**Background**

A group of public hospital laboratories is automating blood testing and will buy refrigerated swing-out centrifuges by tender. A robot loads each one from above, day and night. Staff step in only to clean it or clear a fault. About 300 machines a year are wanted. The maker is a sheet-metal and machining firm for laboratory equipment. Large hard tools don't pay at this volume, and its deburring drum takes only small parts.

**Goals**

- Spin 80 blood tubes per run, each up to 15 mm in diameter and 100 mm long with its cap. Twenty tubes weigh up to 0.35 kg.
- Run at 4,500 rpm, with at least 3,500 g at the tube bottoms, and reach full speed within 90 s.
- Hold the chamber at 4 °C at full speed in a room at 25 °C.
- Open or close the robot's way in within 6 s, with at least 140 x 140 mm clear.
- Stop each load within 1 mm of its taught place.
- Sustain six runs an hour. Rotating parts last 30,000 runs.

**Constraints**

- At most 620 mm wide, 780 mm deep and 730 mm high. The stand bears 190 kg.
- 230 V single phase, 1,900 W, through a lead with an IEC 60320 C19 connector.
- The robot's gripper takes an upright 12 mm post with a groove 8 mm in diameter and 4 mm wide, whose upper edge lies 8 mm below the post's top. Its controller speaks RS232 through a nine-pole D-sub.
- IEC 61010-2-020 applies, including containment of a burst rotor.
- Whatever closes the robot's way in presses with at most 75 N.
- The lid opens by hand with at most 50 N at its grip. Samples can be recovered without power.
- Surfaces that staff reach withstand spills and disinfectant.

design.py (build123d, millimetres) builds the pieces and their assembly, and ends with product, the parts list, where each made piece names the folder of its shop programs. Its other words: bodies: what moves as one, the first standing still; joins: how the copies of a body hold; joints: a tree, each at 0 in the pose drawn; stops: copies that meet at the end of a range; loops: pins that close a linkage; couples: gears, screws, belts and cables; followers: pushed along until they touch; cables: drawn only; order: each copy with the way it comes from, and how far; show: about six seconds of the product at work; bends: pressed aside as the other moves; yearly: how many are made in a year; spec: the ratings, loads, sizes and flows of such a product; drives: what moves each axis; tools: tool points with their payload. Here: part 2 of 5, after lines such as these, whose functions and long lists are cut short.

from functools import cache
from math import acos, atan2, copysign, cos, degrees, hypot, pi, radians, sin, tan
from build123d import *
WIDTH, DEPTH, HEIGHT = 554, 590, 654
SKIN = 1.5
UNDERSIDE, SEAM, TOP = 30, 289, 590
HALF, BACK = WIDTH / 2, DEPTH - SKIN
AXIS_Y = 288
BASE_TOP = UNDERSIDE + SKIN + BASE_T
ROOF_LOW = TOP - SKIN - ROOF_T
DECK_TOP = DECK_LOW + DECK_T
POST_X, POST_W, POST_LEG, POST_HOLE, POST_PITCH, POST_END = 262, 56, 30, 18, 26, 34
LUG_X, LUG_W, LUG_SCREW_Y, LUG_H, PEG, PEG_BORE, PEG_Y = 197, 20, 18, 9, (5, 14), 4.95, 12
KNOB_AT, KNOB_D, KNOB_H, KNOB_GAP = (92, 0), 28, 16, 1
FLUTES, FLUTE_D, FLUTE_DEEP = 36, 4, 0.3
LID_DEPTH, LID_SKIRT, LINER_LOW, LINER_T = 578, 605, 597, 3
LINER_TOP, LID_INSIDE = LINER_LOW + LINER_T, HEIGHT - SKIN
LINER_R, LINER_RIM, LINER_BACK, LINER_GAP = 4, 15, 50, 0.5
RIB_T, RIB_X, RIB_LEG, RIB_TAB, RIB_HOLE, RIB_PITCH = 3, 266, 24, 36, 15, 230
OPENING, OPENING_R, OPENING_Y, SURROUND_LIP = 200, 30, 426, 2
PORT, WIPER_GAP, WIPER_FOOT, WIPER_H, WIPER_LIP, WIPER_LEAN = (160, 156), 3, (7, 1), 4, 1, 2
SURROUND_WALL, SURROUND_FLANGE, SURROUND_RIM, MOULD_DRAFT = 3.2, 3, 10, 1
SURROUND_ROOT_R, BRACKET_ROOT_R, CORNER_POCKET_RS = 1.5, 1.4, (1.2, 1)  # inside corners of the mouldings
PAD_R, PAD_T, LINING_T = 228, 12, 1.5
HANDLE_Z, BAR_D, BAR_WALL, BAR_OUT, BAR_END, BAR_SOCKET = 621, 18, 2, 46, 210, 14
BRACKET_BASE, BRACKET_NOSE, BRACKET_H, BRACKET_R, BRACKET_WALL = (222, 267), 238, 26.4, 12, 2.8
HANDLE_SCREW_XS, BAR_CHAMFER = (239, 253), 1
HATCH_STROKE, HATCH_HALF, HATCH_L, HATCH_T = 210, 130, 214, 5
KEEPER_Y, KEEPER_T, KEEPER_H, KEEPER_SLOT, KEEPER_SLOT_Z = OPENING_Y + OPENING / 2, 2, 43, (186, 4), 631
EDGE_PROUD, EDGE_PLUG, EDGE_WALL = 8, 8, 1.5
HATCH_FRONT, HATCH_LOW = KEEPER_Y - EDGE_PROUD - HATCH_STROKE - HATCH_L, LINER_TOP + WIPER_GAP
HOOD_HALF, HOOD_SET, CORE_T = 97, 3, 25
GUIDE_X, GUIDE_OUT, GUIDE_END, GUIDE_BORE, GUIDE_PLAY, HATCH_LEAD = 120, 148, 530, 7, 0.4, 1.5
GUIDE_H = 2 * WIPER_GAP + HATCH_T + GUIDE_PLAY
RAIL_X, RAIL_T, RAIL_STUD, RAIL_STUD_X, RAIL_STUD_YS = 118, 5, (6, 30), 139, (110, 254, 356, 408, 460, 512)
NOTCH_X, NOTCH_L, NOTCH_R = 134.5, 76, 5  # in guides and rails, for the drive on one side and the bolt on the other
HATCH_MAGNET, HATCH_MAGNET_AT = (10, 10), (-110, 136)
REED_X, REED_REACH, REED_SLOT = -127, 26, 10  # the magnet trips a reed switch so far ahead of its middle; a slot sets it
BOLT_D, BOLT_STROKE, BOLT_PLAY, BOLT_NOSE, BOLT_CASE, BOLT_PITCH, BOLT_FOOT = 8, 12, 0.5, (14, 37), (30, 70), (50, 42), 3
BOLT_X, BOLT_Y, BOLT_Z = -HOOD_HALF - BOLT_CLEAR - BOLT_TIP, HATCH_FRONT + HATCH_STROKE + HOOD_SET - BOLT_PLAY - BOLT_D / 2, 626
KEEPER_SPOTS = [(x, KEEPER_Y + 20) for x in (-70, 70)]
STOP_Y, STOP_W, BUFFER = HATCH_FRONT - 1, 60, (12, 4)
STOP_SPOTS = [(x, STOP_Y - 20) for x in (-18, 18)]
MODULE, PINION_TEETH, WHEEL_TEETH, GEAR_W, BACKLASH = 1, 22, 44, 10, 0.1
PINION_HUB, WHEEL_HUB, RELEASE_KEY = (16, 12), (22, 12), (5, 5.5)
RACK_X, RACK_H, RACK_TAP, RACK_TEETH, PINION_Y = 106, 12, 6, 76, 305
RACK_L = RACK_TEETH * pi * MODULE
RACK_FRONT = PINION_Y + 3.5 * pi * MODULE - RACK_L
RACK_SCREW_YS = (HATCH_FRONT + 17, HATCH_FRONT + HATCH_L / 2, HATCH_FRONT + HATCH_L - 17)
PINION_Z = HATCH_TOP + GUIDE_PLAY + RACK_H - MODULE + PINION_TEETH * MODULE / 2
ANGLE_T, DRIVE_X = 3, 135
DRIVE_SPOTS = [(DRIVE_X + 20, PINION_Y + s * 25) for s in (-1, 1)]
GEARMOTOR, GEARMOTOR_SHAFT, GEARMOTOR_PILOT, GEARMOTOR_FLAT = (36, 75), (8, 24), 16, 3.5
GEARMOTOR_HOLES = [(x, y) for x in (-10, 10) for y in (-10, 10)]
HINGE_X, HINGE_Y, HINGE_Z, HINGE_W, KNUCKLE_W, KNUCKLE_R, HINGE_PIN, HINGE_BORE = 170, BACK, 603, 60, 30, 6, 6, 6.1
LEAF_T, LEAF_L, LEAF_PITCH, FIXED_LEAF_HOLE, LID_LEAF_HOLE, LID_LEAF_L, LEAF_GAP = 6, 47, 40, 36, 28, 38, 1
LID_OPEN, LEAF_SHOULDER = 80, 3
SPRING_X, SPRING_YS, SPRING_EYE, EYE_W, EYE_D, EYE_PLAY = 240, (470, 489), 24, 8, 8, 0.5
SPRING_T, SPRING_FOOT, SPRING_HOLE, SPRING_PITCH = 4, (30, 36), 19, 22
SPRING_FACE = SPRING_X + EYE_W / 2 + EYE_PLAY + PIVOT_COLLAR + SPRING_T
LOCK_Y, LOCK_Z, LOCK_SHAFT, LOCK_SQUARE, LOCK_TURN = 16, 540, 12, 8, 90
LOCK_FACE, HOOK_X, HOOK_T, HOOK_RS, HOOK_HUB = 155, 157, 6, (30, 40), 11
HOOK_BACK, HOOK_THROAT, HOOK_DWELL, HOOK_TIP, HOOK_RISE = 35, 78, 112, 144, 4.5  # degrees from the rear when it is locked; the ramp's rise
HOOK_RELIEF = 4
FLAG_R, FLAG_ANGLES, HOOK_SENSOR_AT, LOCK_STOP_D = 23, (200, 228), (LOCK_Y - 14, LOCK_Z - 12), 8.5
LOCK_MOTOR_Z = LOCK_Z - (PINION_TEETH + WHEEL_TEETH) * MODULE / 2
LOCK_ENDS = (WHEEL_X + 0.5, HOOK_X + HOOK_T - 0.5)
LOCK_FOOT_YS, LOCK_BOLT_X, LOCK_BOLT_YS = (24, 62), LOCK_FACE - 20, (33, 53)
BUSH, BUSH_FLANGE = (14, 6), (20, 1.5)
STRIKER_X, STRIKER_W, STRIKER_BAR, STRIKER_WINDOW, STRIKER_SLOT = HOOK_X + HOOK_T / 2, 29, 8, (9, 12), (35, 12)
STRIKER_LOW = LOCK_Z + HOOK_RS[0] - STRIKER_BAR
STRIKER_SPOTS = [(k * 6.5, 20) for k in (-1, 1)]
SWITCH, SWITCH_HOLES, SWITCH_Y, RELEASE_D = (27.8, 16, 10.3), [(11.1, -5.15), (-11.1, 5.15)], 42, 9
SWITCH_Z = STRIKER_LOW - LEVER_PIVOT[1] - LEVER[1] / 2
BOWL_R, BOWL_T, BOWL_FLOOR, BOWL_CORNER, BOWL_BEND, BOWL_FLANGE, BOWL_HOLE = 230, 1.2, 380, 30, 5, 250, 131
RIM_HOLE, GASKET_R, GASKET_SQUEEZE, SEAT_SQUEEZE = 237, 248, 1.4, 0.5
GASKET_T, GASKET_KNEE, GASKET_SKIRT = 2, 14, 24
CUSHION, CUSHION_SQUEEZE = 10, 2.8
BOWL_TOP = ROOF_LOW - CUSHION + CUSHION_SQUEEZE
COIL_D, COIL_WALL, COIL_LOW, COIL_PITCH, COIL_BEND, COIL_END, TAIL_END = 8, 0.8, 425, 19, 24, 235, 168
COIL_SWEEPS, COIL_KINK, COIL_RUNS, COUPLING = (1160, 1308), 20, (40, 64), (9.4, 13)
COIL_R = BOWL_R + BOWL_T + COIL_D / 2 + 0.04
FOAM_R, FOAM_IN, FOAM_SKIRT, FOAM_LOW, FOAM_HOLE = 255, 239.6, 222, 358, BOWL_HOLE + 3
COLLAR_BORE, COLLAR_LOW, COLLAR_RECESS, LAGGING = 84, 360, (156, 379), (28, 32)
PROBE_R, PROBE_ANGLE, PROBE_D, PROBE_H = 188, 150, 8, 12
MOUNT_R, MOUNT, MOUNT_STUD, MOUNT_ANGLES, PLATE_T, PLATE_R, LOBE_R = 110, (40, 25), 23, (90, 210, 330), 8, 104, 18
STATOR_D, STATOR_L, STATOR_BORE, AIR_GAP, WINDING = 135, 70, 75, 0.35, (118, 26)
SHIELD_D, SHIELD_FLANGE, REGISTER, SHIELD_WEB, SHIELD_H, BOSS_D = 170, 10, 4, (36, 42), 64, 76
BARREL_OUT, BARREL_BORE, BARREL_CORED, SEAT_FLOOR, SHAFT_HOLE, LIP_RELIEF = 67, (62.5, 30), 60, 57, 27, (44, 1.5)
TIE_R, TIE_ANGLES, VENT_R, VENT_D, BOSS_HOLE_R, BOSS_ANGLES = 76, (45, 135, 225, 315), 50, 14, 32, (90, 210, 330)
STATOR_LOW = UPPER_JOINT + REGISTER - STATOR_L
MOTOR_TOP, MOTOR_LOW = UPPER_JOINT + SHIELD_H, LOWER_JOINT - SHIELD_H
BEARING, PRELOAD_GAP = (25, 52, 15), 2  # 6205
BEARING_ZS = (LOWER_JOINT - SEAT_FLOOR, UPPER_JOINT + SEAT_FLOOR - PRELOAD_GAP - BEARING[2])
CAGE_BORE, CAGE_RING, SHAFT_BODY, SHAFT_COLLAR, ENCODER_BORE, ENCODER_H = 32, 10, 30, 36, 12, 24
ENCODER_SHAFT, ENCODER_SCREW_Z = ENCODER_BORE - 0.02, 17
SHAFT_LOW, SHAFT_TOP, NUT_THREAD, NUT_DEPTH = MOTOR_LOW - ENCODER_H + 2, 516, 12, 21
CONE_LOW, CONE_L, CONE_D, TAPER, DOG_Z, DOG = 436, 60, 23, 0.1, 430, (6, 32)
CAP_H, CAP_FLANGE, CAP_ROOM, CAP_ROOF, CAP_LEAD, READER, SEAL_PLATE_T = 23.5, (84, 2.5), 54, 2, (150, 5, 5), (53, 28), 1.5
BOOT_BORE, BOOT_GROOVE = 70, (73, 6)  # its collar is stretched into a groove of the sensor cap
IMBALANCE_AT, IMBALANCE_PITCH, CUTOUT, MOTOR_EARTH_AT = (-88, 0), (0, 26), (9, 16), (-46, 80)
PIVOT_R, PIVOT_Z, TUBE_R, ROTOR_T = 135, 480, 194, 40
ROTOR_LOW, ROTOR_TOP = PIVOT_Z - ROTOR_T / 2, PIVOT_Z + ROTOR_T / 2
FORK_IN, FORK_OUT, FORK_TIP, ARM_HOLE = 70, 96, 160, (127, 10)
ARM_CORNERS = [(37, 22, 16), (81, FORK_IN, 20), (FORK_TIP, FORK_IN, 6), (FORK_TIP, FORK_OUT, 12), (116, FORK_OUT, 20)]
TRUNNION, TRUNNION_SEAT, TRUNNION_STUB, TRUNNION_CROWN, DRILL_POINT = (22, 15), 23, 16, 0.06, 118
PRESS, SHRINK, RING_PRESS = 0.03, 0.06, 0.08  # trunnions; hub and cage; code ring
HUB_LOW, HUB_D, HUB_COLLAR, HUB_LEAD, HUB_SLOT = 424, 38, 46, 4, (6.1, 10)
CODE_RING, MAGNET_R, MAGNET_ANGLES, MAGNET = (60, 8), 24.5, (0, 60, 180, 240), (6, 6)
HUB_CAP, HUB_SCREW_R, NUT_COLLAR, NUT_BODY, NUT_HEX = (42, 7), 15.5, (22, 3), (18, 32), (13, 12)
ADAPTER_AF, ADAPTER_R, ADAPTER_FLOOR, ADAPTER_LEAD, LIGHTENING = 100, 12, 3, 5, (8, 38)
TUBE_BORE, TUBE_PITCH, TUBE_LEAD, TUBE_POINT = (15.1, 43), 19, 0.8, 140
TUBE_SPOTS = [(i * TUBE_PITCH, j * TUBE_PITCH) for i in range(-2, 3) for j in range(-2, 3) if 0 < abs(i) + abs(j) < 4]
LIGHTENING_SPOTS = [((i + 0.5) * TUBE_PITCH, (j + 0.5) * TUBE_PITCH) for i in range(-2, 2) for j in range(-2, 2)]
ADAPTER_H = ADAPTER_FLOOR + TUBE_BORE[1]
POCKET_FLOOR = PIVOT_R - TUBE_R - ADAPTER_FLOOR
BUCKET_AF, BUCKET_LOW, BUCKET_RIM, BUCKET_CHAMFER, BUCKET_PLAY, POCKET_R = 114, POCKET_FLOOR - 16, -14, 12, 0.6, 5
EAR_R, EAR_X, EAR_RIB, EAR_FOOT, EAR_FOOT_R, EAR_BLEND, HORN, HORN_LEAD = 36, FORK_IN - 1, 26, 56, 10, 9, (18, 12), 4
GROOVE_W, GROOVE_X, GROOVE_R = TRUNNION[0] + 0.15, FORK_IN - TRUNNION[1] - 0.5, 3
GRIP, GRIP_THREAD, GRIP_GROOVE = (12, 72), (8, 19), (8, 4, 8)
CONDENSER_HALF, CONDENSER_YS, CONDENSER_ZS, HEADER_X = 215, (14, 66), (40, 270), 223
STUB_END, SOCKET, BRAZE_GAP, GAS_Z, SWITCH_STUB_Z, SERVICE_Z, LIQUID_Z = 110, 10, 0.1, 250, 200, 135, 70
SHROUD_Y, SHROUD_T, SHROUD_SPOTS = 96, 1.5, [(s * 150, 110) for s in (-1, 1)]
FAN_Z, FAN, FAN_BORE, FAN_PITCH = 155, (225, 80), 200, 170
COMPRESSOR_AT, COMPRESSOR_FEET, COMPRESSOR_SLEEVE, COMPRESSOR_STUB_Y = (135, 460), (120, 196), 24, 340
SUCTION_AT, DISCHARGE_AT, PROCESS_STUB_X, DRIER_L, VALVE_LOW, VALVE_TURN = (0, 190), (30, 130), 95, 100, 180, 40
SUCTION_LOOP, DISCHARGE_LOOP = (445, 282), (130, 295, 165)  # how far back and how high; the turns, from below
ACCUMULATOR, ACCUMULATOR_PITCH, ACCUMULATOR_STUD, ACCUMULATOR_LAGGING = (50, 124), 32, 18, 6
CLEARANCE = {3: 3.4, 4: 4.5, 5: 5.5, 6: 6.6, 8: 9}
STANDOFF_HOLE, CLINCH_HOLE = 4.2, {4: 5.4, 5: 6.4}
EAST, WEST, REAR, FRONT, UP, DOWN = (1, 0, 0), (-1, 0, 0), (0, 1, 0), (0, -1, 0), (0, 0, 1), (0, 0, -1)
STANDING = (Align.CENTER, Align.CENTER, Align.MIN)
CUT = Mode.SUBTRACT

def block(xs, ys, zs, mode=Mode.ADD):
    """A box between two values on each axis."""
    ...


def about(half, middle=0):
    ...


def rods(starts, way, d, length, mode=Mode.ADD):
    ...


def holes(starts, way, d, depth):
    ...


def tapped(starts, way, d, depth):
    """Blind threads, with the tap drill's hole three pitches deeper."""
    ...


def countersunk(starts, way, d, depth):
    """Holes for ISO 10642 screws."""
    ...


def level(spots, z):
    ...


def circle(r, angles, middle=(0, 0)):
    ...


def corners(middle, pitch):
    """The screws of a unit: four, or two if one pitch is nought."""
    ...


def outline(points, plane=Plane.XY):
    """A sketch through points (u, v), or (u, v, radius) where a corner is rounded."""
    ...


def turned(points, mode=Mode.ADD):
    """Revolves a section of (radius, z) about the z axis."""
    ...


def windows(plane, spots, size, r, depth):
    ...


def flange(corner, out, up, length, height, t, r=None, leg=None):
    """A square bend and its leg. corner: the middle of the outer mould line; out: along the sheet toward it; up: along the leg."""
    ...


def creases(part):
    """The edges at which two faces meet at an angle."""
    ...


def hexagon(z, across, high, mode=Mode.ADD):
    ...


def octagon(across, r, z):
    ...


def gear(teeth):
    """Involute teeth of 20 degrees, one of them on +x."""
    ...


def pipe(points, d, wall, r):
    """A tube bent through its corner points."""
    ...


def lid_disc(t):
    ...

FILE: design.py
def make_lid_pad():
    """Closed-cell foam under the liner, over the whole chamber"""
    return lid_disc(PAD_T)


def make_lid_lining():
    """The pad's washable face"""
    return lid_disc(LINING_T)


def make_handle_bar():
    with BuildPart() as bar:
        rods([(0.2 - BAR_END - BAR_SOCKET, 0, 0)], EAST, BAR_D, 2 * (BAR_END + BAR_SOCKET - 0.2))
        chamfer(bar.edges().filter_by(GeomType.CIRCLE), BAR_CHAMFER)  # clears the round at the socket's floor
        holes([(-HALF, 0, 0)], EAST, BAR_D - 2 * BAR_WALL, WIDTH)
    return bar.part


def bracket_profile(x, less=0):
    """The handle bracket seen along the bar: at x, and less its wall."""
    grow = x * tan(radians(MOULD_DRAFT)) - less
    r, half, base = BRACKET_R + grow, BRACKET_H / 2 + grow, -bracket_floor(x) if less else 0
    with BuildSketch(Plane.YZ.offset(x)) as profile:
        with BuildLine():
            Polyline((-BAR_OUT, r), (base, half), (base, -half), (-BAR_OUT, -r))
            ThreePointArc((-BAR_OUT, -r), (-BAR_OUT - r, 0), (-BAR_OUT, r))
        make_face()
    return profile.sketch


def bracket_floor(x):
    return BRACKET_WALL + (BRACKET_BASE[1] - BAR_END - x) * tan(radians(MOULD_DRAFT))


def bracket_flank(y):
    return BRACKET_BASE[1] - BAR_END + y * (BRACKET_BASE[1] - BRACKET_NOSE) / (BAR_OUT + BRACKET_R)


def bracket_plan(wall, beyond):
    inner, front = BRACKET_BASE[0] - BAR_END + wall, -BAR_OUT - BRACKET_R - 5
    return outline([(inner, 0), (bracket_flank(0) + beyond, 0), (bracket_flank(front) + beyond, front), (wall, front), (wall, -30 - wall / 3, 8 - wall), (inner, -14 - wall / 3, 12 + wall)])


def bracket_hollow():
    with BuildPart() as hollow:
        loft([bracket_profile(x, BRACKET_WALL) for x in (0, 70)], ruled=True)
        extrude(bracket_plan(BRACKET_WALL, 5), BRACKET_H, both=True, mode=Mode.INTERSECT)
        with Locations(Plane((0, -BAR_OUT, 0), z_dir=EAST)):
            Cone(BRACKET_R + 0.4, BRACKET_R, BAR_SOCKET + BRACKET_WALL, align=STANDING, mode=CUT)
        mouth = hollow.faces().sort_by(Axis.X)[-1]
        fillet([e for e in creases(hollow.part) if e not in mouth.edges()], BRACKET_ROOT_R)
        for s in (-1, 1):  # two ribs keep the nuts from turning; their roots are round on the side away from the nuts
            loft([outline([(0, s * inner), (-high, s * inner), (-high, s * outer), (0.1 - bracket_floor(x), s * outer, BRACKET_ROOT_R), (0.1 - bracket_floor(x), s * 8), (0, s * 8)], Plane.YZ.offset(x))
                  for x, inner, outer, high in ((10, 3.5, 5.6, 7), (70, 4, 5.1, 6))], ruled=True, mode=CUT)
    return hollow.part


def make_handle_bracket():
    """The right one; turned over, it is the left one. Its origin is on the lid's front, at the bar's end."""
    hollow = bracket_hollow()
    with BuildPart() as bracket:
        loft([bracket_profile(x) for x in (0, 70)], ruled=True)
        extrude(bracket_plan(0, 0), BRACKET_H, both=True, mode=Mode.INTERSECT)
        add(hollow, mode=CUT)
        with Locations(Plane((0, -BAR_OUT, 0), z_dir=EAST)):
            Cone(BAR_D / 2 + 0.3, BAR_D / 2 + 0.05, BAR_SOCKET, align=STANDING, mode=CUT)
        fillet(bracket.edges(Select.LAST).sort_by(Axis.X)[-1], BRACKET_ROOT_R)
        holes([(x - BAR_END, 0, 0) for x in HANDLE_SCREW_XS], FRONT, CLEARANCE[4], 2 * BRACKET_WALL)
    return bracket.part


# Hatch, hidden in the lid when it is open

def hatch_blank():
    with BuildPart() as plate:
        block(about(HATCH_HALF), (0, HATCH_L), (0, HATCH_T))
        fillet(plate.edges().filter_by(Axis.Z), 3)
        countersunk([(RACK_X + GEAR_W / 2, y - HATCH_FRONT, 0) for y in RACK_SCREW_YS], UP, 3, HATCH_T)
    return plate.part


def make_hatch_plate():
    """Shut, it is part of the lid's armour. Its bevelled edge rides up on the wiper."""
    with BuildPart() as plate:
        add(hatch_blank())
        extrude(outline([(HATCH_L - HATCH_LEAD, 0), (HATCH_L, 0), (HATCH_L, HATCH_LEAD)], Plane.YZ), HATCH_HALF, both=True, mode=CUT)
    return plate.part


def make_hatch_hood():
    """Covers the insulation. When the hatch is shut, the bolt drops in front of its front wall."""
    bend, high = 2 * SKIN, CORE_T + SKIN
    with BuildPart() as hood:
        block(about(HOOD_HALF - bend), (HOOD_SET + bend, HATCH_L - 0.5), (CORE_T, high))
        flange((0, HOOD_SET, high), FRONT, DOWN, 2 * (HOOD_HALF - bend), high, SKIN)
        for s in (-1, 1):
            flange((s * HOOD_HALF, (HOOD_SET + bend + HATCH_L - 0.5) / 2, high), (s, 0, 0), DOWN, HATCH_L - 0.5 - HOOD_SET - bend, high, SKIN)
    return hood.part


def make_hatch_core():
    with BuildPart() as core:
        block(about(HOOD_HALF - 2 * SKIN), (HOOD_SET + 2 * SKIN, HATCH_L - EDGE_PLUG), (0, CORE_T))
        fillet(core.edges().filter_by(Axis.Z), 3)
    return core.part


def edge_section():
    """The hatch's soft edge, (y, z) from the upper corner of the plate's end: its outline and its hollow."""
    low, high, wall = HATCH_LEAD - HATCH_T, CORE_T + SKIN, EDGE_WALL
    return ([(-EDGE_PLUG, 0), (0, 0), (0, low), (EDGE_PROUD, low, 4), (EDGE_PROUD, high, 4), (0, high), (0, CORE_T), (-EDGE_PLUG, CORE_T)],
            [(wall, low + wall), (EDGE_PROUD - wall, low + wall, 4 - wall), (EDGE_PROUD - wall, high - wall, 4 - wall), (wall, high - wall)])


def make_hatch_edge():
    """A hollow rubber profile, bonded into the hood's open end; it yields to a finger."""
    with BuildPart() as edge:
        for points, mode in zip(edge_section(), (Mode.ADD, CUT)):
            extrude(outline(points, Plane.YZ), HOOD_HALF - 2 * SKIN, both=True, mode=mode)
    return edge.part


def make_wiper():
    """A washable lip round the port. The shut hatch bends it down to the gap with some 15 N, and breaks no more ice than lies on its edge."""
    (wide, t), tip = WIPER_FOOT, PORT[0] / 2 + 1
    root = tip + WIPER_LEAN
    section = [(root, 0), (root + wide, 0), (root + wide, t), (root + WIPER_LIP, t), (tip + WIPER_LIP, WIPER_H), (tip, WIPER_H), (root, t)]
    with BuildPart() as wiper:
        with BuildSketch(mode=Mode.PRIVATE) as port:
            RectangleRounded(*PORT, OPENING_R)
        sweep(outline(section, Plane.XZ), port.wire())
    return wiper.part


def guide_section():
    groove, roof = HATCH_HALF + GUIDE_PLAY, GUIDE_H - WIPER_GAP
    return [(GUIDE_X, 0), (GUIDE_OUT, 0), (GUIDE_OUT, GUIDE_H), (GUIDE_X, GUIDE_H), (GUIDE_X, roof), (groove, roof), (groove, WIPER_GAP), (GUIDE_X, WIPER_GAP)]


def notch_outline():
    near, far = about(NOTCH_L / 2, PINION_Y)
    return outline([(NOTCH_X, near, NOTCH_R), (GUIDE_OUT + 15, near), (GUIDE_OUT + 15, far), (NOTCH_X, far, NOTCH_R)])


def make_guide():
    """The right one; turned over, it is the left one. Its origin lies under the shell's, on the liner."""
    with BuildPart() as guide:
        extrude(outline(guide_section(), Plane.XZ.offset(-HATCH_FRONT)), GUIDE_END - HATCH_FRONT, dir=REAR)
        extrude(notch_outline(), GUIDE_H, dir=UP, mode=CUT)
        holes([(RAIL_STUD_X, y, 0) for y in RAIL_STUD_YS], UP, GUIDE_BORE, GUIDE_H)  # wide, as acetal grows more than steel
    return guide.part


def make_rail():
    """Lies on a guide and laps the plate by 12, so that steel holds the hatch down if a bucket bursts: its studs bear 40 kN, the plate folds at 13."""
    with BuildPart() as rail:
        block((RAIL_X, GUIDE_OUT), (HATCH_FRONT, GUIDE_END), (0, RAIL_T))
        fillet(rail.edges().filter_by(Axis.Z), 2)
        extrude(notch_outline(), RAIL_T, dir=UP, mode=CUT)
        holes([(RAIL_STUD_X, y, 0) for y in RAIL_STUD_YS], UP, CLEARANCE[RAIL_STUD[0]], RAIL_T)
        holes([(-x, y, 0) for x, y in REED_SPOTS], UP, 3, RAIL_T)
    return rail.part


def angle(width, foot, high, t):
    """An angle: its upright stands on y = 0 to t, its foot points to +y."""
    r = LINER_R if t > 2.5 else t
    block(about(width / 2), (r + t, foot), (0, t))
    flange((0, 0, 0), FRONT, UP, width, high, t, r)


def make_keeper():
    """The bright, slotted wall behind the opening, on which the hatch shuts."""
    with BuildPart() as keeper:
        angle(OPENING - 1, 30, KEEPER_H, KEEPER_T)
        windows(Plane.XZ.offset(-KEEPER_T), [(0, KEEPER_SLOT_Z - LINER_TOP)], KEEPER_SLOT, 1.5, KEEPER_T)
        holes([(x, y - KEEPER_Y, 0) for x, y in KEEPER_SPOTS], UP, CLEARANCE[3], KEEPER_T)
    return keeper.part


def make_hatch_stop():
    with BuildPart() as stop:
        angle(STOP_W, 28, 28, KEEPER_T)
        holes([(x, STOP_Y - y, 0) for x, y in STOP_SPOTS], UP, CLEARANCE[3], KEEPER_T)
    return stop.part


def gearmotor_seat(plane):
    holes([plane.origin], plane.z_dir, GEARMOTOR_PILOT + 0.3, ANGLE_T)
    countersunk([plane.from_local_coords(p) for p in GEARMOTOR_HOLES], plane.z_dir, 3, ANGLE_T)


def make_drive_bracket():
    with BuildPart() as bracket:
        angle(64, 28, PINION_Z - LINER_TOP + 17, ANGLE_T)
        gearmotor_seat(Plane((0, 0, PINION_Z - LINER_TOP), x_dir=EAST, z_dir=REAR))
        holes([(y - PINION_Y, x - DRIVE_X, 0) for x, y in DRIVE_SPOTS], UP, CLEARANCE[3], ANGLE_T)
    return bracket.part


def make_rack():
    pitch, lean, line = pi * MODULE, tan(radians(20)), RACK_H - MODULE
    gap = lambda z: (pitch / 2 + BACKLASH) / 2 + (z - line) * lean
    root = line - 1.25 * MODULE
    with BuildPart() as rack:
        block((0, GEAR_W), (0, RACK_L), (0, RACK_H))
        with BuildSketch(Plane.YZ), Locations(*[((k + 0.5) * pitch, 0) for k in range(RACK_TEETH)]):
            Polygon((-gap(root), root), (gap(root), root), (gap(RACK_H), RACK_H), (-gap(RACK_H), RACK_H), align=None)
        extrude(amount=GEAR_W, mode=CUT)
        tapped([(GEAR_W / 2, y - RACK_FRONT, 0) for y in RACK_SCREW_YS], UP, 3, RACK_TAP)
    return rack.part


def make_pinion():
    """One drives the hatch, one the lock. Without power, half a turn clockwise with a hex key in its end frees the lid."""
    with BuildPart() as pinion:
        extrude(gear(PINION_TEETH), GEAR_W, dir=UP)
        rods([(0, 0, GEAR_W)], UP, *PINION_HUB)
        holes([(0, 0, RELEASE_KEY[1])], UP, GEARMOTOR_SHAFT[0], GEAR_W + PINION_HUB[1])
        hexagon(0, RELEASE_KEY[0] + 0.1, RELEASE_KEY[1], CUT)
        holes([(0, 0, GEAR_W + PINION_HUB[1] / 2)], EAST, 4, PINION_HUB[0] / 2)
    return pinion.part


# Hinges, gas spring brackets and lid lock

def make_fixed_leaf():
    """Its origin is the middle of the pin."""
    r = KNUCKLE_R
    with BuildPart() as leaf:
        block(about(HINGE_W / 2), (r - LEAF_T, r), (-LEAF_L, 0))
        rods([(-HINGE_W / 2, 0, 0)], EAST, 2 * r, HINGE_W)
        block(about(HINGE_W / 2), (0, r), about(r))
        windows(Plane.XZ.offset(-r), [(0, r)], (KNUCKLE_W + 0.6, 4 * r + 8), 3, 2 * r)
        holes([(-HINGE_W / 2, 0, 0)], EAST, HINGE_BORE, HINGE_W)
        countersunk([(s * LEAF_PITCH / 2, r, -FIXED_LEAF_HOLE) for s in (-1, 1)], FRONT, 5, LEAF_T)
    return leaf.part


def lid_leaf_outline():
    right = [(KNUCKLE_W / 2, -KNUCKLE_R), (KNUCKLE_W / 2, LEAF_SHOULDER, 3), (HINGE_W / 2, LEAF_SHOULDER), (HINGE_W / 2, LID_LEAF_L)]
    return right + [(-p[0], *p[1:]) for p in right[::-1]]


def make_lid_leaf():
    r, face = KNUCKLE_R, LID_DEPTH - SKIN - HINGE_Y
    with BuildPart() as leaf:
        extrude(outline(lid_leaf_outline(), Plane.XZ.offset(-face)), LEAF_T, dir=REAR)
        block(about(KNUCKLE_W / 2), (face, 0), about(r))
        rods([(-KNUCKLE_W / 2, 0, 0)], EAST, 2 * r, KNUCKLE_W)
        holes([(-KNUCKLE_W / 2, 0, 0)], EAST, HINGE_BORE, KNUCKLE_W)
        countersunk([(s * LEAF_PITCH / 2, face + LEAF_T, LID_LEAF_HOLE) for s in (-1, 1)], FRONT, 5, LEAF_T)
    return leaf.part


def make_spring_bracket():
    with BuildPart() as bracket:
        angle(SPRING_FOOT[1], SPRING_FOOT[0], SPRING_EYE + 10, SPRING_T)
        fillet(bracket.edges().filter_by(Axis.Y).group_by(Axis.Z)[-1], 9)
        holes([(0, 0, SPRING_EYE)], REAR, 6.1, SPRING_T)
        holes([(s * SPRING_PITCH / 2, SPRING_HOLE, 0) for s in (-1, 1)], UP, 4, SPRING_T)
    return bracket.part


def make_striker():
    high = LINER_LOW - STRIKER_LOW
    with BuildPart() as striker:
        angle(STRIKER_W, 28, high, ANGLE_T)
        fillet(striker.edges().filter_by(Axis.Y).group_by(Axis.Z)[-1], 1.5)
        windows(Plane.XZ.offset(-ANGLE_T), [(0, high - STRIKER_BAR - STRIKER_WINDOW[1] / 2)], STRIKER_WINDOW, 1, ANGLE_T)
        holes(level(STRIKER_SPOTS, 0), UP, CLEARANCE[5], ANGLE_T)
    return striker.part


def hook_back():
    """The hook's straight rear edge when it is locked; opened, it lies on the stop."""
    return circle(HOOK_HUB, [HOOK_BACK - 70])[0], circle(HOOK_RS[1], [HOOK_BACK])[0]


def lock_stop():
    """The middle of the stop, from the shaft: (y, z)."""
    near, far = (Vector(p).rotate(Axis.Z, -LOCK_TURN) for p in hook_back())
    return tuple(near + (far - near) * 0.6 + (far - near).normalized().rotate(Axis.Z, -90) * LOCK_STOP_D / 2)[:2]


def make_hook():
    """A ramp draws the striker down onto a round dwell, which no pull can turn back. The dwell bears for the last 19 degrees, the flag reaches the sensor
    in the last 10, and the throat stops on the striker. When it is locked, x points to the rear and y up."""
    inner, outer, throat = HOOK_RS[0] + 0.05, HOOK_RS[1], ANGLE_T / 2
    root = degrees(acos(throat / HOOK_HUB))
    at = lambda r, a: circle(r, [a])[0]
    arc = lambda r, a, b, rise=0: ThreePointArc(at(r + rise, a), at(r + rise / 2, (a + b) / 2), at(r, b))
    with BuildPart() as hook:
        with BuildSketch():
            with BuildLine():
                arc(outer, HOOK_BACK, HOOK_TIP)
                Line(at(outer, HOOK_TIP), at(inner + HOOK_RISE, HOOK_TIP))
                arc(inner, HOOK_TIP, HOOK_DWELL, HOOK_RISE)
                arc(inner, HOOK_DWELL, HOOK_THROAT)
                relief = at(inner - HOOK_RELIEF, HOOK_THROAT)
                RadiusArc(at(inner, HOOK_THROAT), relief, 0.55 * HOOK_RELIEF)
                Polyline(relief, (throat, relief[1]), at(HOOK_HUB, root))
                arc(HOOK_HUB, root, FLAG_ANGLES[0])
                for a in FLAG_ANGLES:
                    Line(at(HOOK_HUB, a), at(FLAG_R, a))
                arc(FLAG_R, *FLAG_ANGLES)
                arc(HOOK_HUB, FLAG_ANGLES[1], HOOK_BACK + 290)
                Line(*hook_back())
            make_face()
            Rectangle(LOCK_SQUARE + 0.1, LOCK_SQUARE + 0.1, mode=CUT)
        extrude(amount=HOOK_T)
    return hook.part


def make_lock_shaft():
    """Along z; a square at each end carries a hook, the longer one the wheel too."""
    with BuildPart() as shaft:
        rods([(0, 0, -HOOK_X)], UP, LOCK_SHAFT - 0.04, 2 * HOOK_X)
        block(about(LOCK_SQUARE / 2), about(LOCK_SQUARE / 2), LOCK_ENDS)
        tapped([(0, 0, LOCK_ENDS[0])], UP, 5, 12)
        tapped([(0, 0, LOCK_ENDS[1])], DOWN, 5, 12)
    return shaft.part


def make_lock_wheel():
    with BuildPart() as wheel:
        extrude(gear(WHEEL_TEETH), GEAR_W, dir=UP)
        rods([(0, 0, GEAR_W)], UP, *WHEEL_HUB)
        block(about(LOCK_SQUARE / 2 + 0.03), about(LOCK_SQUARE / 2 + 0.03), (0, GEAR_W + WHEEL_HUB[1]), CUT)
    return wheel.part


def lock_bracket(s):
    """Hangs under the top deck. The left one, s = -1, carries the gear motor, the right one the switches and the stop. Origin: the shaft, in the outer face."""
    top, bend = ROOF_LOW - LOCK_Z, ANGLE_T + LINER_R
    front, rear = (y - LOCK_Y for y in LOCK_FOOT_YS)
    low, inward = LOCK_MOTOR_Z - LOCK_Z - 17, (-s, 0, 0)
    with BuildPart() as bracket:
        plate = [(-24, low, 4), (15, low, 4), (rear, 10), (rear, top - bend), (front, top - bend), (front, STRIKER_LOW - LOCK_Z - 2), (-24, STRIKER_LOW - LOCK_Z - 2, 2)]
        extrude(outline(plate, Plane.YZ), ANGLE_T, dir=inward)
        flange((0, (front + rear) / 2, top), UP, inward, rear - front, 30, ANGLE_T, LINER_R)
        holes([(s * (LOCK_BOLT_X - LOCK_FACE), y - LOCK_Y, top) for y in LOCK_BOLT_YS], DOWN, CLINCH_HOLE[5], ANGLE_T)
        holes([(0, 0, 0)], inward, BUSH[0], ANGLE_T)
        if s < 0:
            gearmotor_seat(Plane((0, 0, LOCK_MOTOR_Z - LOCK_Z), x_dir=UP, z_dir=inward))
        else:
            holes([(0, SWITCH_Y - x - LOCK_Y, SWITCH_Z + y - LOCK_Z) for x, y in SWITCH_HOLES], inward, 3, ANGLE_T)
            holes([(0, HOOK_SENSOR_AT[0] - LOCK_Y, HOOK_SENSOR_AT[1] - LOCK_Z)], inward, 8, ANGLE_T)
            holes([(0, *lock_stop())], inward, CLEARANCE[5], ANGLE_T)
    return bracket.part


def make_left_lock_bracket():
    return lock_bracket(-1)


def make_right_lock_bracket():
    return lock_bracket(1)


# Chamber and cooling

def bowl_inside():
    """The bowl's inner line from the hole to the rim, (radius, z, corner radius); z = 0 is under its floor."""
    high = BOWL_TOP - BOWL_FLOOR
    return [(BOWL_HOLE, BOWL_T), (BOWL_R, BOWL_T, BOWL_CORNER), (BOWL_R, high, BOWL_BEND + BOWL_T), (BOWL_FLANGE, high)]


def make_bowl():
    under, wall = BOWL_TOP - BOWL_FLOOR - BOWL_T, BOWL_R + BOWL_T
    with BuildPart() as bowl:
        turned(bowl_inside() + [(BOWL_FLANGE, under), (wall, under, BOWL_BEND), (wall, 0, BOWL_CORNER + BOWL_T), (BOWL_HOLE, 0)])
        holes(level([PROBE_AT], 0), UP, PROBE_D, BOWL_T)
    return bowl.part


def on_coil(angle, z, run=0):
    """A point of the winding, or so far along its tangent."""
    return Vector(COIL_R, run, z).rotate(Axis.Z, angle)


def coil(upper):
    """One of the evaporator's two lengths: corner points of its lead-in, the winding's first angle and sweep, and corner points of its lead-out."""
    joint, kink = COIL_LOW + COIL_PITCH * COIL_SWEEPS[0] / 360, COIL_R * tan(radians(COIL_KINK / 2))
    first, down = COIL_SWEEPS[0] + COIL_KINK, lambda p: Vector(p.X, p.Y, COIL_END if upper else TAIL_END)
    meet = on_coil(first, joint, COUPLING[1] - kink)
    if upper:
        last, top = first + COIL_SWEEPS[1], joint + COIL_PITCH * COIL_SWEEPS[1] / 360
        knee = on_coil(last, top, COIL_RUNS[1])
        return [meet, on_coil(first, joint)], first, COIL_SWEEPS[1], [on_coil(last, top), knee, down(knee)]
    knee = on_coil(0, COIL_LOW, -COIL_RUNS[0])
    return [down(knee), knee, on_coil(0, COIL_LOW)], 0, COIL_SWEEPS[0], [on_coil(COIL_SWEEPS[0], joint), on_coil(COIL_SWEEPS[0], joint, kink), meet]


def wound(lead_in, first, sweep_angle, lead_out):
    """Copper tube wound on the bowl; its origin is the rotor axis at the floor."""
    with BuildPart() as tube:
        for lead in (lead_in, lead_out):
            add(pipe(lead, COIL_D, COIL_WALL, COIL_BEND))
        for done in range(0, sweep_angle, 360):
            share = min(sweep_angle - done, 360) / 360
            turn = Edge.make_helix(COIL_PITCH, COIL_PITCH * share, COIL_R, (0, 0, lead_in[-1].Z + COIL_PITCH * done / 360)).rotate(Axis.Z, first)
            with BuildSketch(Plane(turn @ 0, z_dir=Vector(REAR).rotate(Axis.Z, first))):
                Circle(COIL_D / 2)
                Circle(COIL_D / 2 - COIL_WALL, mode=CUT)
            sweep(path=turn, is_frenet=True, clean=False)
    return tube.part


def make_lower_coil():
    return wound(*coil(False))


def make_upper_coil():
    return wound(*coil(True))


def make_foam_jacket():
    """Stands on the motor deck inside the guard ring and carries the bowl. Bonded to the bowl's floor and flange and round both tubes, it shuts room air off from the coil."""
    low, floor, top = FOAM_LOW - DECK_TOP, BOWL_FLOOR - DECK_TOP, BOWL_TOP - BOWL_T - DECK_TOP
    with BuildPart() as foam:
        turned([(FOAM_HOLE, low), (FOAM_SKIRT, low, 10), (FOAM_SKIRT, 0), (FOAM_R, 0), (FOAM_R, top), (FOAM_IN, top), (FOAM_IN, floor, 40), (FOAM_HOLE, floor)])
        for turn, run in ((0, -COIL_RUNS[0]), (sum(COIL_SWEEPS) + COIL_KINK, COIL_RUNS[1])):  # channels for the coil's ends
            with BuildSketch(Plane.XY.offset(floor + 10).rotated((0, 0, turn))), Locations((COIL_R, run / 2)):
                SlotCenterToCenter(abs(run), COIL_D + 2, rotation=90)
            extrude(amount=top, mode=CUT)
        block(about(45), (COIL_R - 10, COIL_R + 9), (coil(True)[0][0].Z - 8 - DECK_TOP, top), CUT)
        holes(level([COIL_OUTLET, COIL_INLET], 0), UP, COIL_D + 0.2, top)
        holes(level([PROBE_AT], 0), UP, PROBE_D + 0.2, floor)
    return foam.part


def make_cushion():
    """Sponge on the bowl's flange. The top deck clamps the bowl onto its jacket through it with some 400 N, whatever height the foam has, and stays warm."""
    with BuildPart() as cushion:
        sleeve(2 * (BOWL_FLANGE - 1), 2 * (BOWL_FLANGE - 1 - CUSHION), 0, CUSHION)
    return cushion.part


def gasket_inside():
    """From the skirt's lower edge up to the housing's top."""
    skirt = BOWL_R + SEAT_SQUEEZE - GASKET_T
    return [(skirt, -GASKET_SKIRT), (skirt, 1 - GASKET_KNEE), (RIM_HOLE - 2 * GASKET_T, ROOF_LOW - TOP - 1), (RIM_HOLE - 2 * GASKET_T, GASKET_T)]

def make_gasket():
    """Lines the chamber's rim. Its skirt hangs into the bowl and presses outward on its wall; its thin lip leans inward and bends under the liner with some 50 N.
    z = 0 is the housing's top."""
    skirt, lip, root = BOWL_R + SEAT_SQUEEZE, LINER_LOW - TOP + GASKET_SQUEEZE, (RIM_HOLE + 3.4, RIM_HOLE + 6)
    with BuildPart() as gasket:
        turned([*gasket_inside()[::-1], (skirt, -GASKET_SKIRT), (skirt, -GASKET_KNEE), (RIM_HOLE, ROOF_LOW - TOP), (RIM_HOLE, 0), (GASKET_R, 0), (GASKET_R, GASKET_T),
                (root[1], GASKET_T), (root[1] - lip + GASKET_T, lip), (root[0] - lip + GASKET_T, lip), (root[0], GASKET_T)])
    return gasket.part


def boot_steps():
    """The boot's upper side, from its rim on the bowl's floor to its collar on the sensor cap."""
    neck = MOTOR_TOP + CAP_H - CAP_FLANGE[1] - BOWL_FLOOR
    return [(BOWL_HOLE + 10, BOWL_T + 2.5), (96, BOWL_T + 2.5), (90, 15), (68, 15), (67, 23), (54, 23), (53, neck), (BOOT_BORE / 2, neck)]


def boot_underside():
    """From the collar outward, down to the lip that hooks under the bowl."""
    under = [(r - 2, z - 2) for r, z in boot_steps()[-2:0:-1]]
    return [(BOSS_D / 2 + 3, under[0][1]), *under, (BOWL_HOLE - 3.5, under[-1][1]), (BOWL_HOLE - 3.5, -2)]


def make_boot():
    """Closes the hole through which the motor is lifted out."""
    steps = boot_steps()
    collar = steps[-1][1] - BOOT_GROOVE[1]
    lip = [(BOWL_HOLE + 1.5, -2), (BOWL_HOLE + 1.5, 0), (BOWL_HOLE, 0), (BOWL_HOLE, BOWL_T - SEAT_SQUEEZE), (steps[0][0], BOWL_T - SEAT_SQUEEZE)]
    with BuildPart() as boot:
        turned(steps + [(BOOT_BORE / 2, collar), (BOSS_D / 2 + 3, collar)] + boot_underside() + lip)
    return boot.part


def make_foam_collar():
    """Bonded under the boot, so that it doesn't sweat on the motor, whose vents stay open."""
    top, low, (recess, roof) = boot_underside(), COLLAR_LOW - BOWL_FLOOR, COLLAR_RECESS
    with BuildPart() as collar:
        turned([(COLLAR_BORE / 2, top[0][1]), *top[1:], (BOWL_HOLE - 1, top[-1][1]), (BOWL_HOLE - 1, low), (recess / 2, low), (recess / 2, roof - BOWL_FLOOR), (COLLAR_BORE / 2, roof - BOWL_FLOOR)])
        with Locations(Rot(0, 0, CAP_LEAD[0])):  # the reader's lead
            block((0, VENT_R + 5), about(CAP_LEAD[1] / 2), (low, MOTOR_TOP + 2 * CAP_LEAD[2] - BOWL_FLOOR), CUT)
    return collar.part


def make_shroud():
    """Leads the condenser's air to the fan; its origin is the middle of its foot line."""
    bend, high, deep = 2 * SHROUD_T, CONDENSER_ZS[1] - BASE_TOP + 2, SHROUD_Y - CONDENSER_YS[1] - 1
    with BuildPart() as shroud:
        block(about(CONDENSER_HALF - bend), (-SHROUD_T, 0), (bend, high - bend))
        flange((0, -SHROUD_T, 0), DOWN, REAR, 360, 25, SHROUD_T)
        flange((0, 0, high), UP, FRONT, 2 * (CONDENSER_HALF - bend), deep, SHROUD_T)
        for s in (-1, 1):
            flange((s * CONDENSER_HALF, 0, high / 2), (s, 0, 0), FRONT, high - 2 * bend, deep, SHROUD_T)
        holes([(0, 0, FAN_Z - BASE_TOP)], FRONT, FAN_BORE, SHROUD_T)
        holes([(x, 0, z) for x, z in corners((0, FAN_Z - BASE_TOP), (FAN_PITCH,) * 2)], FRONT, CLEARANCE[4], SHROUD_T)
        holes([(x, y - SHROUD_Y, 0) for x, y in SHROUD_SPOTS], UP, CLEARANCE[4], SHROUD_T)
    return shroud.part


def refrigerant_line(name):
    """Corner points, diameter, wall and bend radius. Both lines of the compressor make loops: a millimetre of its sway gives under 30 MPa,
    and they ring at 85 Hz, between the rotor's 75 and twice the compressor's 48."""
    into, (ox, oy), (ix, iy) = COMPRESSOR_STUB_Y + SOCKET, ACCUMULATOR_OUTLET, COIL_INLET
    sx, dx, iy = COMPRESSOR_AT[0] + SUCTION_AT[0], COMPRESSOR_AT[0] + DISCHARGE_AT[0], AXIS_Y + iy
    (back, high), (front, rear, last), low = SUCTION_LOOP, DISCHARGE_LOOP, DISCHARGE_AT[1]
    middle = (low + GAS_Z) / 2
    return {"suction": ([(sx, into, SUCTION_AT[1]), (sx, oy, SUCTION_AT[1]), (sx, oy, high), (sx, back, high), (ox, back, high), (ox, oy, high), (ox, oy, TAIL_END)], 10, 0.95, 24),
            "discharge": ([(HEADER_X, STUB_END - SOCKET, GAS_Z), (HEADER_X, last, GAS_Z), (dx, last, GAS_Z), (dx, rear, GAS_Z), (dx, rear, middle), (dx, front, middle),
                           (dx, front, low), (dx, into, low)], 8, 1, 20),
            "liquid": ([(HEADER_X, STUB_END + DRIER_L - 2 * SOCKET, LIQUID_Z), (HEADER_X, iy, LIQUID_Z), (ix, iy, 135), (ix, iy, VALVE_LOW + SOCKET)], 6, 1, 12)}[name]


def make_suction_line():
    return pipe(*refrigerant_line("suction"))


def make_discharge_line():
    return pipe(*refrigerant_line("discharge"))


def make_liquid_line():
    return pipe(*refrigerant_line("liquid"))


# Motor

def make_motor_plate():
    """It passes the hole in the bowl's floor."""
    with BuildPart() as plate:
        lobe = lambda a: [(*(Vector(MOUNT_R + LOBE_R, s * LOBE_R).rotate(Axis.Z, a)),)[:2] + (LOBE_R - 4,) for s in (-1, 1)]
        extrude(outline([p for a in MOUNT_ANGLES for p in lobe(a) + [(*circle(PLATE_R, [a + 60])[0], 60)]]), PLATE_T, dir=UP)
        holes([(0, 0, 0)], UP, 2 * BARREL_OUT + 1, PLATE_T)
        holes(level(circle(TIE_R, TIE_ANGLES), 0), UP, CLEARANCE[6], PLATE_T)
        holes(level(circle(MOUNT_R, MOUNT_ANGLES), 0), UP, CLEARANCE[8], PLATE_T)
        holes(level(corners(IMBALANCE_AT, IMBALANCE_PITCH), 0), UP, 3, PLATE_T)
        holes(level([MOTOR_EARTH_AT], 0), UP, 5, PLATE_T)
    return plate.part


def shield_outside():
    return [(SHIELD_D / 2, 0), (SHIELD_D / 2, SHIELD_FLANGE), (BARREL_OUT, SHIELD_FLANGE), (BARREL_OUT, SHIELD_WEB[1], 6),
            (BOSS_D / 2, SHIELD_WEB[1], 3), (BOSS_D / 2, SHIELD_H)]


def shield_inside():
    seat_r, relief, (bore, deep) = BEARING[1] / 2, SEAT_FLOOR + LIP_RELIEF[1], BARREL_BORE
    return [(SHAFT_HOLE / 2, SHIELD_H), (SHAFT_HOLE / 2, relief), (LIP_RELIEF[0] / 2, relief), (LIP_RELIEF[0] / 2, SEAT_FLOOR), (seat_r, SEAT_FLOOR),
            (seat_r, SHIELD_WEB[0] + 1), (seat_r + 1, SHIELD_WEB[0]), (BARREL_CORED, SHIELD_WEB[0], 3), (BARREL_CORED, deep + bore - BARREL_CORED), (bore, deep), (bore, REGISTER),
            (STATOR_D / 2, REGISTER), (STATOR_D / 2, 0.5), (STATOR_D / 2 + 0.5, 0)]


def make_end_shield():
    """The same casting closes both ends of the stator; it is bored 3.5 clear of the windings. z = 0 is its joint face."""
    with BuildPart() as shield:
        turned(shield_outside() + shield_inside())
        holes(level(circle(TIE_R, TIE_ANGLES), 0), UP, CLEARANCE[6], SHIELD_FLANGE)
        holes(level(circle(VENT_R, (0, 90, 180, 270)), SHIELD_WEB[0] - 1), UP, VENT_D, 10)
        tapped(level(circle(BOSS_HOLE_R, BOSS_ANGLES), SHIELD_H), DOWN, 4, 12)
    return shield.part


def shaft_steps():
    """(diameter, z of the step's upper end) from the encoder up to the cone."""
    seat_d, cage_top = BEARING[0] + 0.01, STATOR_LOW + STATOR_L + CAGE_RING
    return [(ENCODER_SHAFT, BEARING_ZS[0] - 1), (seat_d, BEARING_ZS[0] + BEARING[2]), (SHAFT_BODY, STATOR_LOW - CAGE_RING), (CAGE_BORE + SHRINK, cage_top),
            (SHAFT_COLLAR, cage_top + 8), (SHAFT_BODY, BEARING_ZS[1]), (seat_d, BEARING_ZS[1] + BEARING[2] + 1), (CONE_D, CONE_LOW)]


def shaft_section():
    """(radius, z) from the lower end, z = 0, to the upper; each seat has a lead-in."""
    steps, points, low = shaft_steps(), [], SHAFT_LOW
    for k, (d, high) in enumerate(steps):
        rising, falling = k == 0 or d > steps[k - 1][0], k + 1 < len(steps) and d > steps[k + 1][0]
        points += [(d / 2 - 0.4, low), (d / 2, low + 0.4)] if rising else [(d / 2, low)]
        points += [(d / 2, high - 0.4), (d / 2 - 0.4, high)] if falling else [(d / 2, high)]
        low = high
    top, r = CONE_LOW + CONE_L, NUT_THREAD / 2
    points += [((CONE_D - TAPER * CONE_L) / 2, top), (r - 1.2, top), (r - 1.2, top + 4), (r, top + 4), (r, SHAFT_TOP - 1.2), (r - 1.2, SHAFT_TOP)]
    return [(x, z - SHAFT_LOW) for x, z in points]


def make_motor_shaft():
    with BuildPart() as shaft:
        turned([(0, 0), *shaft_section(), (0, SHAFT_TOP - SHAFT_LOW)])
        holes([(0, -CONE_D, DOG_Z - SHAFT_LOW)], REAR, DOG[0], 2 * CONE_D)
    return shaft.part


def make_sensor_cap():
    neck, (groove, wide) = CAP_H - CAP_FLANGE[1], BOOT_GROOVE
    with BuildPart() as cap:
        turned([(CAP_ROOM / 2, 0), (BOSS_D / 2, 0), (BOSS_D / 2, neck - wide), (groove / 2, neck - wide), (groove / 2, neck), (CAP_FLANGE[0] / 2, neck),
                (CAP_FLANGE[0] / 2, CAP_H), (SHAFT_HOLE / 2, CAP_H), (SHAFT_HOLE / 2, CAP_H - CAP_ROOF), (CAP_ROOM / 2, CAP_H - CAP_ROOF)])
        holes(level(circle(BOSS_HOLE_R, BOSS_ANGLES), 0), UP, CLEARANCE[4], CAP_H)
        holes([(0, 0, CAP_LEAD[2])], (*circle(1, CAP_LEAD[:1])[0], 0), CAP_LEAD[1], BOSS_D / 2)  # the reader's lead
    return cap.part


def make_seal_plate():
    """The shaft seal's lip runs on it, greased."""
    with BuildPart() as plate:
        sleeve(CAP_FLANGE[0], SHAFT_HOLE, 0, SEAL_PLATE_T)
        holes(level(circle(BOSS_HOLE_R, BOSS_ANGLES), 0), UP, CLEARANCE[4], SEAL_PLATE_T)
    return plate.part


# Rotor and buckets

def rotor_outline():
    """Four tapered arms on the diagonals, each ending in a fork."""
    quarter = ARM_CORNERS + [(v, u, r) for u, v, r in ARM_CORNERS[::-1]]
    turn = lambda u, v, k: [(u, v), (-v, u), (-u, -v), (v, -u)][k]
    return [(*turn(u, v, k), r) for k in range(4) for u, v, r in quarter]


def trunnion_seats():
    """Where each trunnion leaves its fork, and the way it points."""
    return [(Vector(s * FORK_IN, PIVOT_R, 0).rotate(Axis.Z, 90 * k), Vector(-s, 0, 0).rotate(Axis.Z, 90 * k)) for k in range(4) for s in (-1, 1)]


def seat_floor(r):
    """The depth at which a trunnion's seat has narrowed to this radius."""
    return TRUNNION_SEAT + (TRUNNION[0] / 2 - r) / tan(radians(DRILL_POINT / 2))


def make_rotor():
    """Machined all over, and balanced with hub and trunnions to G 2.5 by grinding under the forks.
    Each trunnion's seat runs through nearly the whole tine, and ends in a shoulder."""
    with BuildPart() as rotor:
        extrude(outline(rotor_outline()), ROTOR_T / 2, both=True)
        holes([(0, 0, -ROTOR_T / 2)], UP, HUB_D, ROTOR_T)
        holes(level(circle(ARM_HOLE[0], TIE_ANGLES), -ROTOR_T / 2), UP, ARM_HOLE[1], ROTOR_T)
        for start, way in trunnion_seats():
            holes([start], -way, TRUNNION[0], TRUNNION_SEAT)
            holes([start], -way, TRUNNION_STUB, FORK_OUT - FORK_IN + 1)
            with Locations(Plane(start - way * TRUNNION_SEAT, z_dir=-way)):
                Cone(TRUNNION[0] / 2, TRUNNION_STUB / 2, seat_floor(TRUNNION_STUB / 2) - TRUNNION_SEAT, align=STANDING, mode=CUT)
    return rotor.part


def trunnion_section():
    """From the outer end; z = 0 is the fork's inner face."""
    r, stub, grip = (TRUNNION[0] + PRESS) / 2, TRUNNION_STUB / 2 - 0.1, FORK_OUT - FORK_IN
    return [(stub - 0.5, -grip), (stub, 0.5 - grip), (stub, -seat_floor(stub)), (r - 0.5, -seat_floor(r - 0.5)), (r, 1.5 - TRUNNION_SEAT), (r, FORK_IN - EAR_X),
            (r - TRUNNION_CROWN, TRUNNION[1], GROOVE_R)]


def make_trunnion():
    """No step where it bends, at 300 MPa. Its journal narrows as the ear leans under load; spinning seats it on its shoulder."""
    with BuildPart() as trunnion:
        turned([(0, FORK_IN - FORK_OUT), *trunnion_section(), (0, TRUNNION[1])])
    return trunnion.part


def hub_sections():
    """The outside from below, and the bore from below."""
    high, seat_r, ring_r, step = ROTOR_TOP - HUB_LOW, (HUB_D + SHRINK) / 2, (HUB_D + RING_PRESS) / 2, ROTOR_LOW - HUB_LOW
    outside = [(ring_r - 0.5, 0), (ring_r, 0.5), (ring_r, CODE_RING[1]), (HUB_COLLAR / 2, CODE_RING[1]), (HUB_COLLAR / 2, step), (seat_r, step), (seat_r, high - 1), (seat_r - 0.5, high)]
    cone = lambda z: (CONE_D - TAPER * (z + HUB_LOW - CONE_LOW)) / 2
    mouth = CONE_LOW - HUB_LOW - 4
    return outside, [(cone(mouth) + HUB_LEAD, 0), (cone(mouth), HUB_LEAD), (cone(mouth), mouth), (cone(high), high)]


def make_hub():
    """Sits on the shaft's 1:10 cone; the dog lies in its slot."""
    outside, bore = hub_sections()
    with BuildPart() as hub:
        turned(outside + bore[::-1])
        block(about(HUB_SLOT[0] / 2), about(HUB_COLLAR), (0, HUB_SLOT[1]), CUT)
        tapped(level(circle(HUB_SCREW_R, BOSS_ANGLES), ROTOR_TOP - HUB_LOW), DOWN, 3, 7)
    return hub.part


def make_code_ring():
    with BuildPart() as ring:
        turned([(HUB_D / 2, 0), (CODE_RING[0] / 2, 0), (CODE_RING[0] / 2, CODE_RING[1]), (HUB_D / 2, CODE_RING[1])])
        holes(level(circle(MAGNET_R, MAGNET_ANGLES), 0), UP, MAGNET[0] + 0.1, MAGNET[1])
    return ring.part


def make_rotor_nut():
    with BuildPart() as nut:
        rods([(0, 0, 0)], UP, *NUT_COLLAR)
        rods([(0, 0, 0)], UP, *NUT_BODY)
        with BuildSketch(Plane.XY.offset(NUT_BODY[1])):
            RegularPolygon(NUT_HEX[0] / 2, 6, major_radius=False)
        extrude(amount=NUT_HEX[1])
        tapped([(0, 0, 0)], UP, NUT_THREAD, NUT_DEPTH)
    return nut.part


def hub_cap_sections():
    room, bore = NUT_COLLAR[0] / 2 + 0.3, NUT_BODY[0] / 2 + 0.3
    return ([(HUB_CAP[0] / 2, 0), (HUB_CAP[0] / 2, HUB_CAP[1] - 1.5), (HUB_CAP[0] / 2 - 1.5, HUB_CAP[1])],
            [(room, 0), (room, NUT_COLLAR[1] + 1), (bore, NUT_COLLAR[1] + 1), (bore, HUB_CAP[1])])


def make_hub_cap():
    """Holds the nut's collar captive, so that undoing the nut lifts the rotor off its cone."""
    outside, bore = hub_cap_sections()
    with BuildPart() as cap:
        turned(outside + bore[::-1])
        holes(level(circle(HUB_SCREW_R, BOSS_ANGLES), 0), UP, CLEARANCE[3], HUB_CAP[1])
    return cap.part


def bucket_side():
    """The bucket seen along its pivot, (y, z): the low rim and the hump that rises to the ear."""
    lean = atan2(BUCKET_RIM, EAR_FOOT) + acos(EAR_R / hypot(EAR_FOOT, BUCKET_RIM))
    far, low = BUCKET_AF / 2 + 20, BUCKET_LOW - 20
    return [(-far, low), (far, low), (far, BUCKET_RIM), (EAR_FOOT, BUCKET_RIM, EAR_FOOT_R), (0, EAR_R / sin(lean), EAR_R), (-EAR_FOOT, BUCKET_RIM, EAR_FOOT_R), (-far, BUCKET_RIM)]


def bucket_plan():
    """Eight sides, and a broad rib that leads each ear's load down to the floor."""
    half, side = BUCKET_AF / 2, BUCKET_AF / 2 * tan(pi / 8)
    quarter = [(EAR_X, EAR_RIB, 3), (half + side - EAR_RIB, EAR_RIB, EAR_BLEND), (side, half)]
    return outline([(i * p[0], j * p[1], *p[2:]) for i, j in ((1, 1), (-1, 1), (-1, -1), (1, -1)) for p in quarter[::i * j]], Plane.XY.offset(BUCKET_LOW))


def bucket_groove(s):
    """Open downward, with a round root."""
    with BuildPart() as groove:
        with BuildSketch(Plane.YZ.offset(s * GROOVE_X)), Locations((0, BUCKET_LOW / 2)):
            SlotCenterToCenter(-BUCKET_LOW, GROOVE_W, rotation=90)
        extrude(amount=s * EAR_R)
        fillet(groove.edges().group_by(Axis.X)[0 if s > 0 else -1], GROOVE_R)
    return groove.part


def bucket_pocket():
    with BuildPart() as pocket:
        extrude(octagon(ADAPTER_AF + BUCKET_PLAY, ADAPTER_R, POCKET_FLOOR), EAR_R - BUCKET_LOW, dir=UP)
        fillet(pocket.edges().group_by(Axis.Z)[0], POCKET_R)
    return pocket.part


def make_bucket():
    """Its origin is the middle of its pivot, which lies along x. At full speed and load the groove's root sees 220 MPa of tension and its flank 200, neither over 250
    as the forks lean, for a life of 30,000 runs. The four are matched to 0.5 g."""
    foot, high, mouth = BUCKET_AF - 2 * BUCKET_CHAMFER, EAR_R - BUCKET_LOW + 1, (ADAPTER_AF + BUCKET_PLAY) / 2
    with BuildPart() as bucket:
        extrude(bucket_plan(), high, dir=UP)
        loft([octagon(foot, 0, BUCKET_LOW), octagon(foot + 2 * high, 0, BUCKET_LOW + high)], ruled=True, mode=Mode.INTERSECT)
        with BuildPart(mode=Mode.INTERSECT):
            extrude(outline(bucket_side(), Plane.YZ), FORK_IN, both=True)
            block(about(HORN[0] / 2), about(BUCKET_AF), (BUCKET_RIM, HORN[1]))
        add([bucket_pocket(), bucket_groove(-1), bucket_groove(1)], mode=CUT)
        lead = [(-mouth - HORN_LEAD, HORN[1]), (-mouth, HORN[1] - HORN_LEAD), (mouth, HORN[1] - HORN_LEAD), (mouth + HORN_LEAD, HORN[1])]
        extrude(outline(lead, Plane.YZ), HORN[0], both=True, mode=CUT)
    return bucket.part


def make_adapter():
    """Takes twenty blood tubes, which centre themselves on the bores' conical floors."""
    r, deep = TUBE_BORE[0] / 2, TUBE_BORE[1]
    with BuildPart() as bore:
        turned([(0, 0), (r + TUBE_LEAD, 0), (r, -TUBE_LEAD), (r, r / tan(radians(TUBE_POINT / 2)) - deep), (0, -deep)])
    with BuildPart() as adapter:
        extrude(octagon(ADAPTER_AF, ADAPTER_R, 0), ADAPTER_H, dir=UP)
        chamfer(adapter.edges().group_by(Axis.Z)[0], ADAPTER_LEAD)
        with Locations(*level(TUBE_SPOTS, ADAPTER_H)):
            add(bore.part, mode=CUT)
        holes(level(LIGHTENING_SPOTS, ADAPTER_H), DOWN, *LIGHTENING)
        tapped([(0, 0, ADAPTER_H)], DOWN, GRIP_THREAD[0], GRIP_THREAD[1] + 3)
    return adapter.part


def grip_section():
    r, thread, groove_top = GRIP[0] / 2, GRIP_THREAD[0] / 2, GRIP[1] - GRIP_GROOVE[2]
    return [(thread - 0.9, -GRIP_THREAD[1]), (thread, 0.9 - GRIP_THREAD[1]), (thread, -3), (thread - 0.9, -3), (thread - 0.9, 0), (r, 0),
            (r, groove_top - GRIP_GROOVE[1]), (GRIP_GROOVE[0] / 2, groove_top - GRIP_GROOVE[1]), (GRIP_GROOVE[0] / 2, groove_top), (r, groove_top), (r, GRIP[1] - 2), (r - 2, GRIP[1])]


def make_grip_post():
    """The loading robot lifts the adapter by its groove."""
    with BuildPart() as post:
        turned([(0, -GRIP_THREAD[1]), *grip_section(), (0, GRIP[1])])
    return post.part


def spring_spots(end):
    """Screws of the gas springs' brackets, on the deck (0) or in the lid (1)."""
    return [(s * (SPRING_FACE - SPRING_HOLE), SPRING_YS[end] + k * SPRING_PITCH / 2) for s in (-1, 1) for k in (-1, 1)]


# Hole patterns that two pieces share
PANEL_SCREW_X = POST_X - POST_HOLE
MOUNT_SPOTS = circle(MOUNT_R, MOUNT_ANGLES, (0, AXIS_Y))
COIL_OUTLET, COIL_INLET = ((end.X, end.Y) for end in (coil(False)[0][0], coil(True)[3][-1]))
ACCUMULATOR_INLET, ACCUMULATOR_AT, ACCUMULATOR_OUTLET = ((COIL_OUTLET[0], AXIS_Y + COIL_OUTLET[1] + k * ACCUMULATOR_PITCH / 2) for k in range(3))
LEAF_XS = [s * HINGE_X + k * LEAF_PITCH / 2 for s in (-1, 1) for k in (-1, 1)]
LOCK_BOLTS = [(s * LOCK_BOLT_X, y) for s in (-1, 1) for y in LOCK_BOLT_YS]
STRIKER_BOLTS = [(s * STRIKER_X + x, LOCK_Y - ANGLE_T / 2 + y) for s in (-1, 1) for x, y in STRIKER_SPOTS]
RIB_SPOTS = [(s * (RIB_X - RIB_HOLE), LID_DEPTH / 2 + k * RIB_PITCH) for s in (-1, 1) for k in (-1, 0, 1)]
RAIL_STUDS = [(s * RAIL_STUD_X, y) for s in (-1, 1) for y in RAIL_STUD_YS]
REED_SPOTS = [(REED_X, HATCH_MAGNET_AT[1] + y) for y in (-REED_REACH, HATCH_STROKE + REED_REACH)]  # hatch open, hatch shut
BOLT_SPOTS = corners((BOLT_X - BOLT_NOSE[1] - BOLT_CASE[1] / 2, BOLT_Y), BOLT_PITCH)
PEG_SPOTS = [(s * LUG_X, PEG_Y) for s in (-1, 1)]
FLUTE_SPOTS = circle((KNOB_D + FLUTE_D) / 2 - FLUTE_DEEP, [360 * (k + 0.5) / FLUTES for k in range(FLUTES)])
PROBE_AT = circle(PROBE_R, [PROBE_ANGLE])[0]
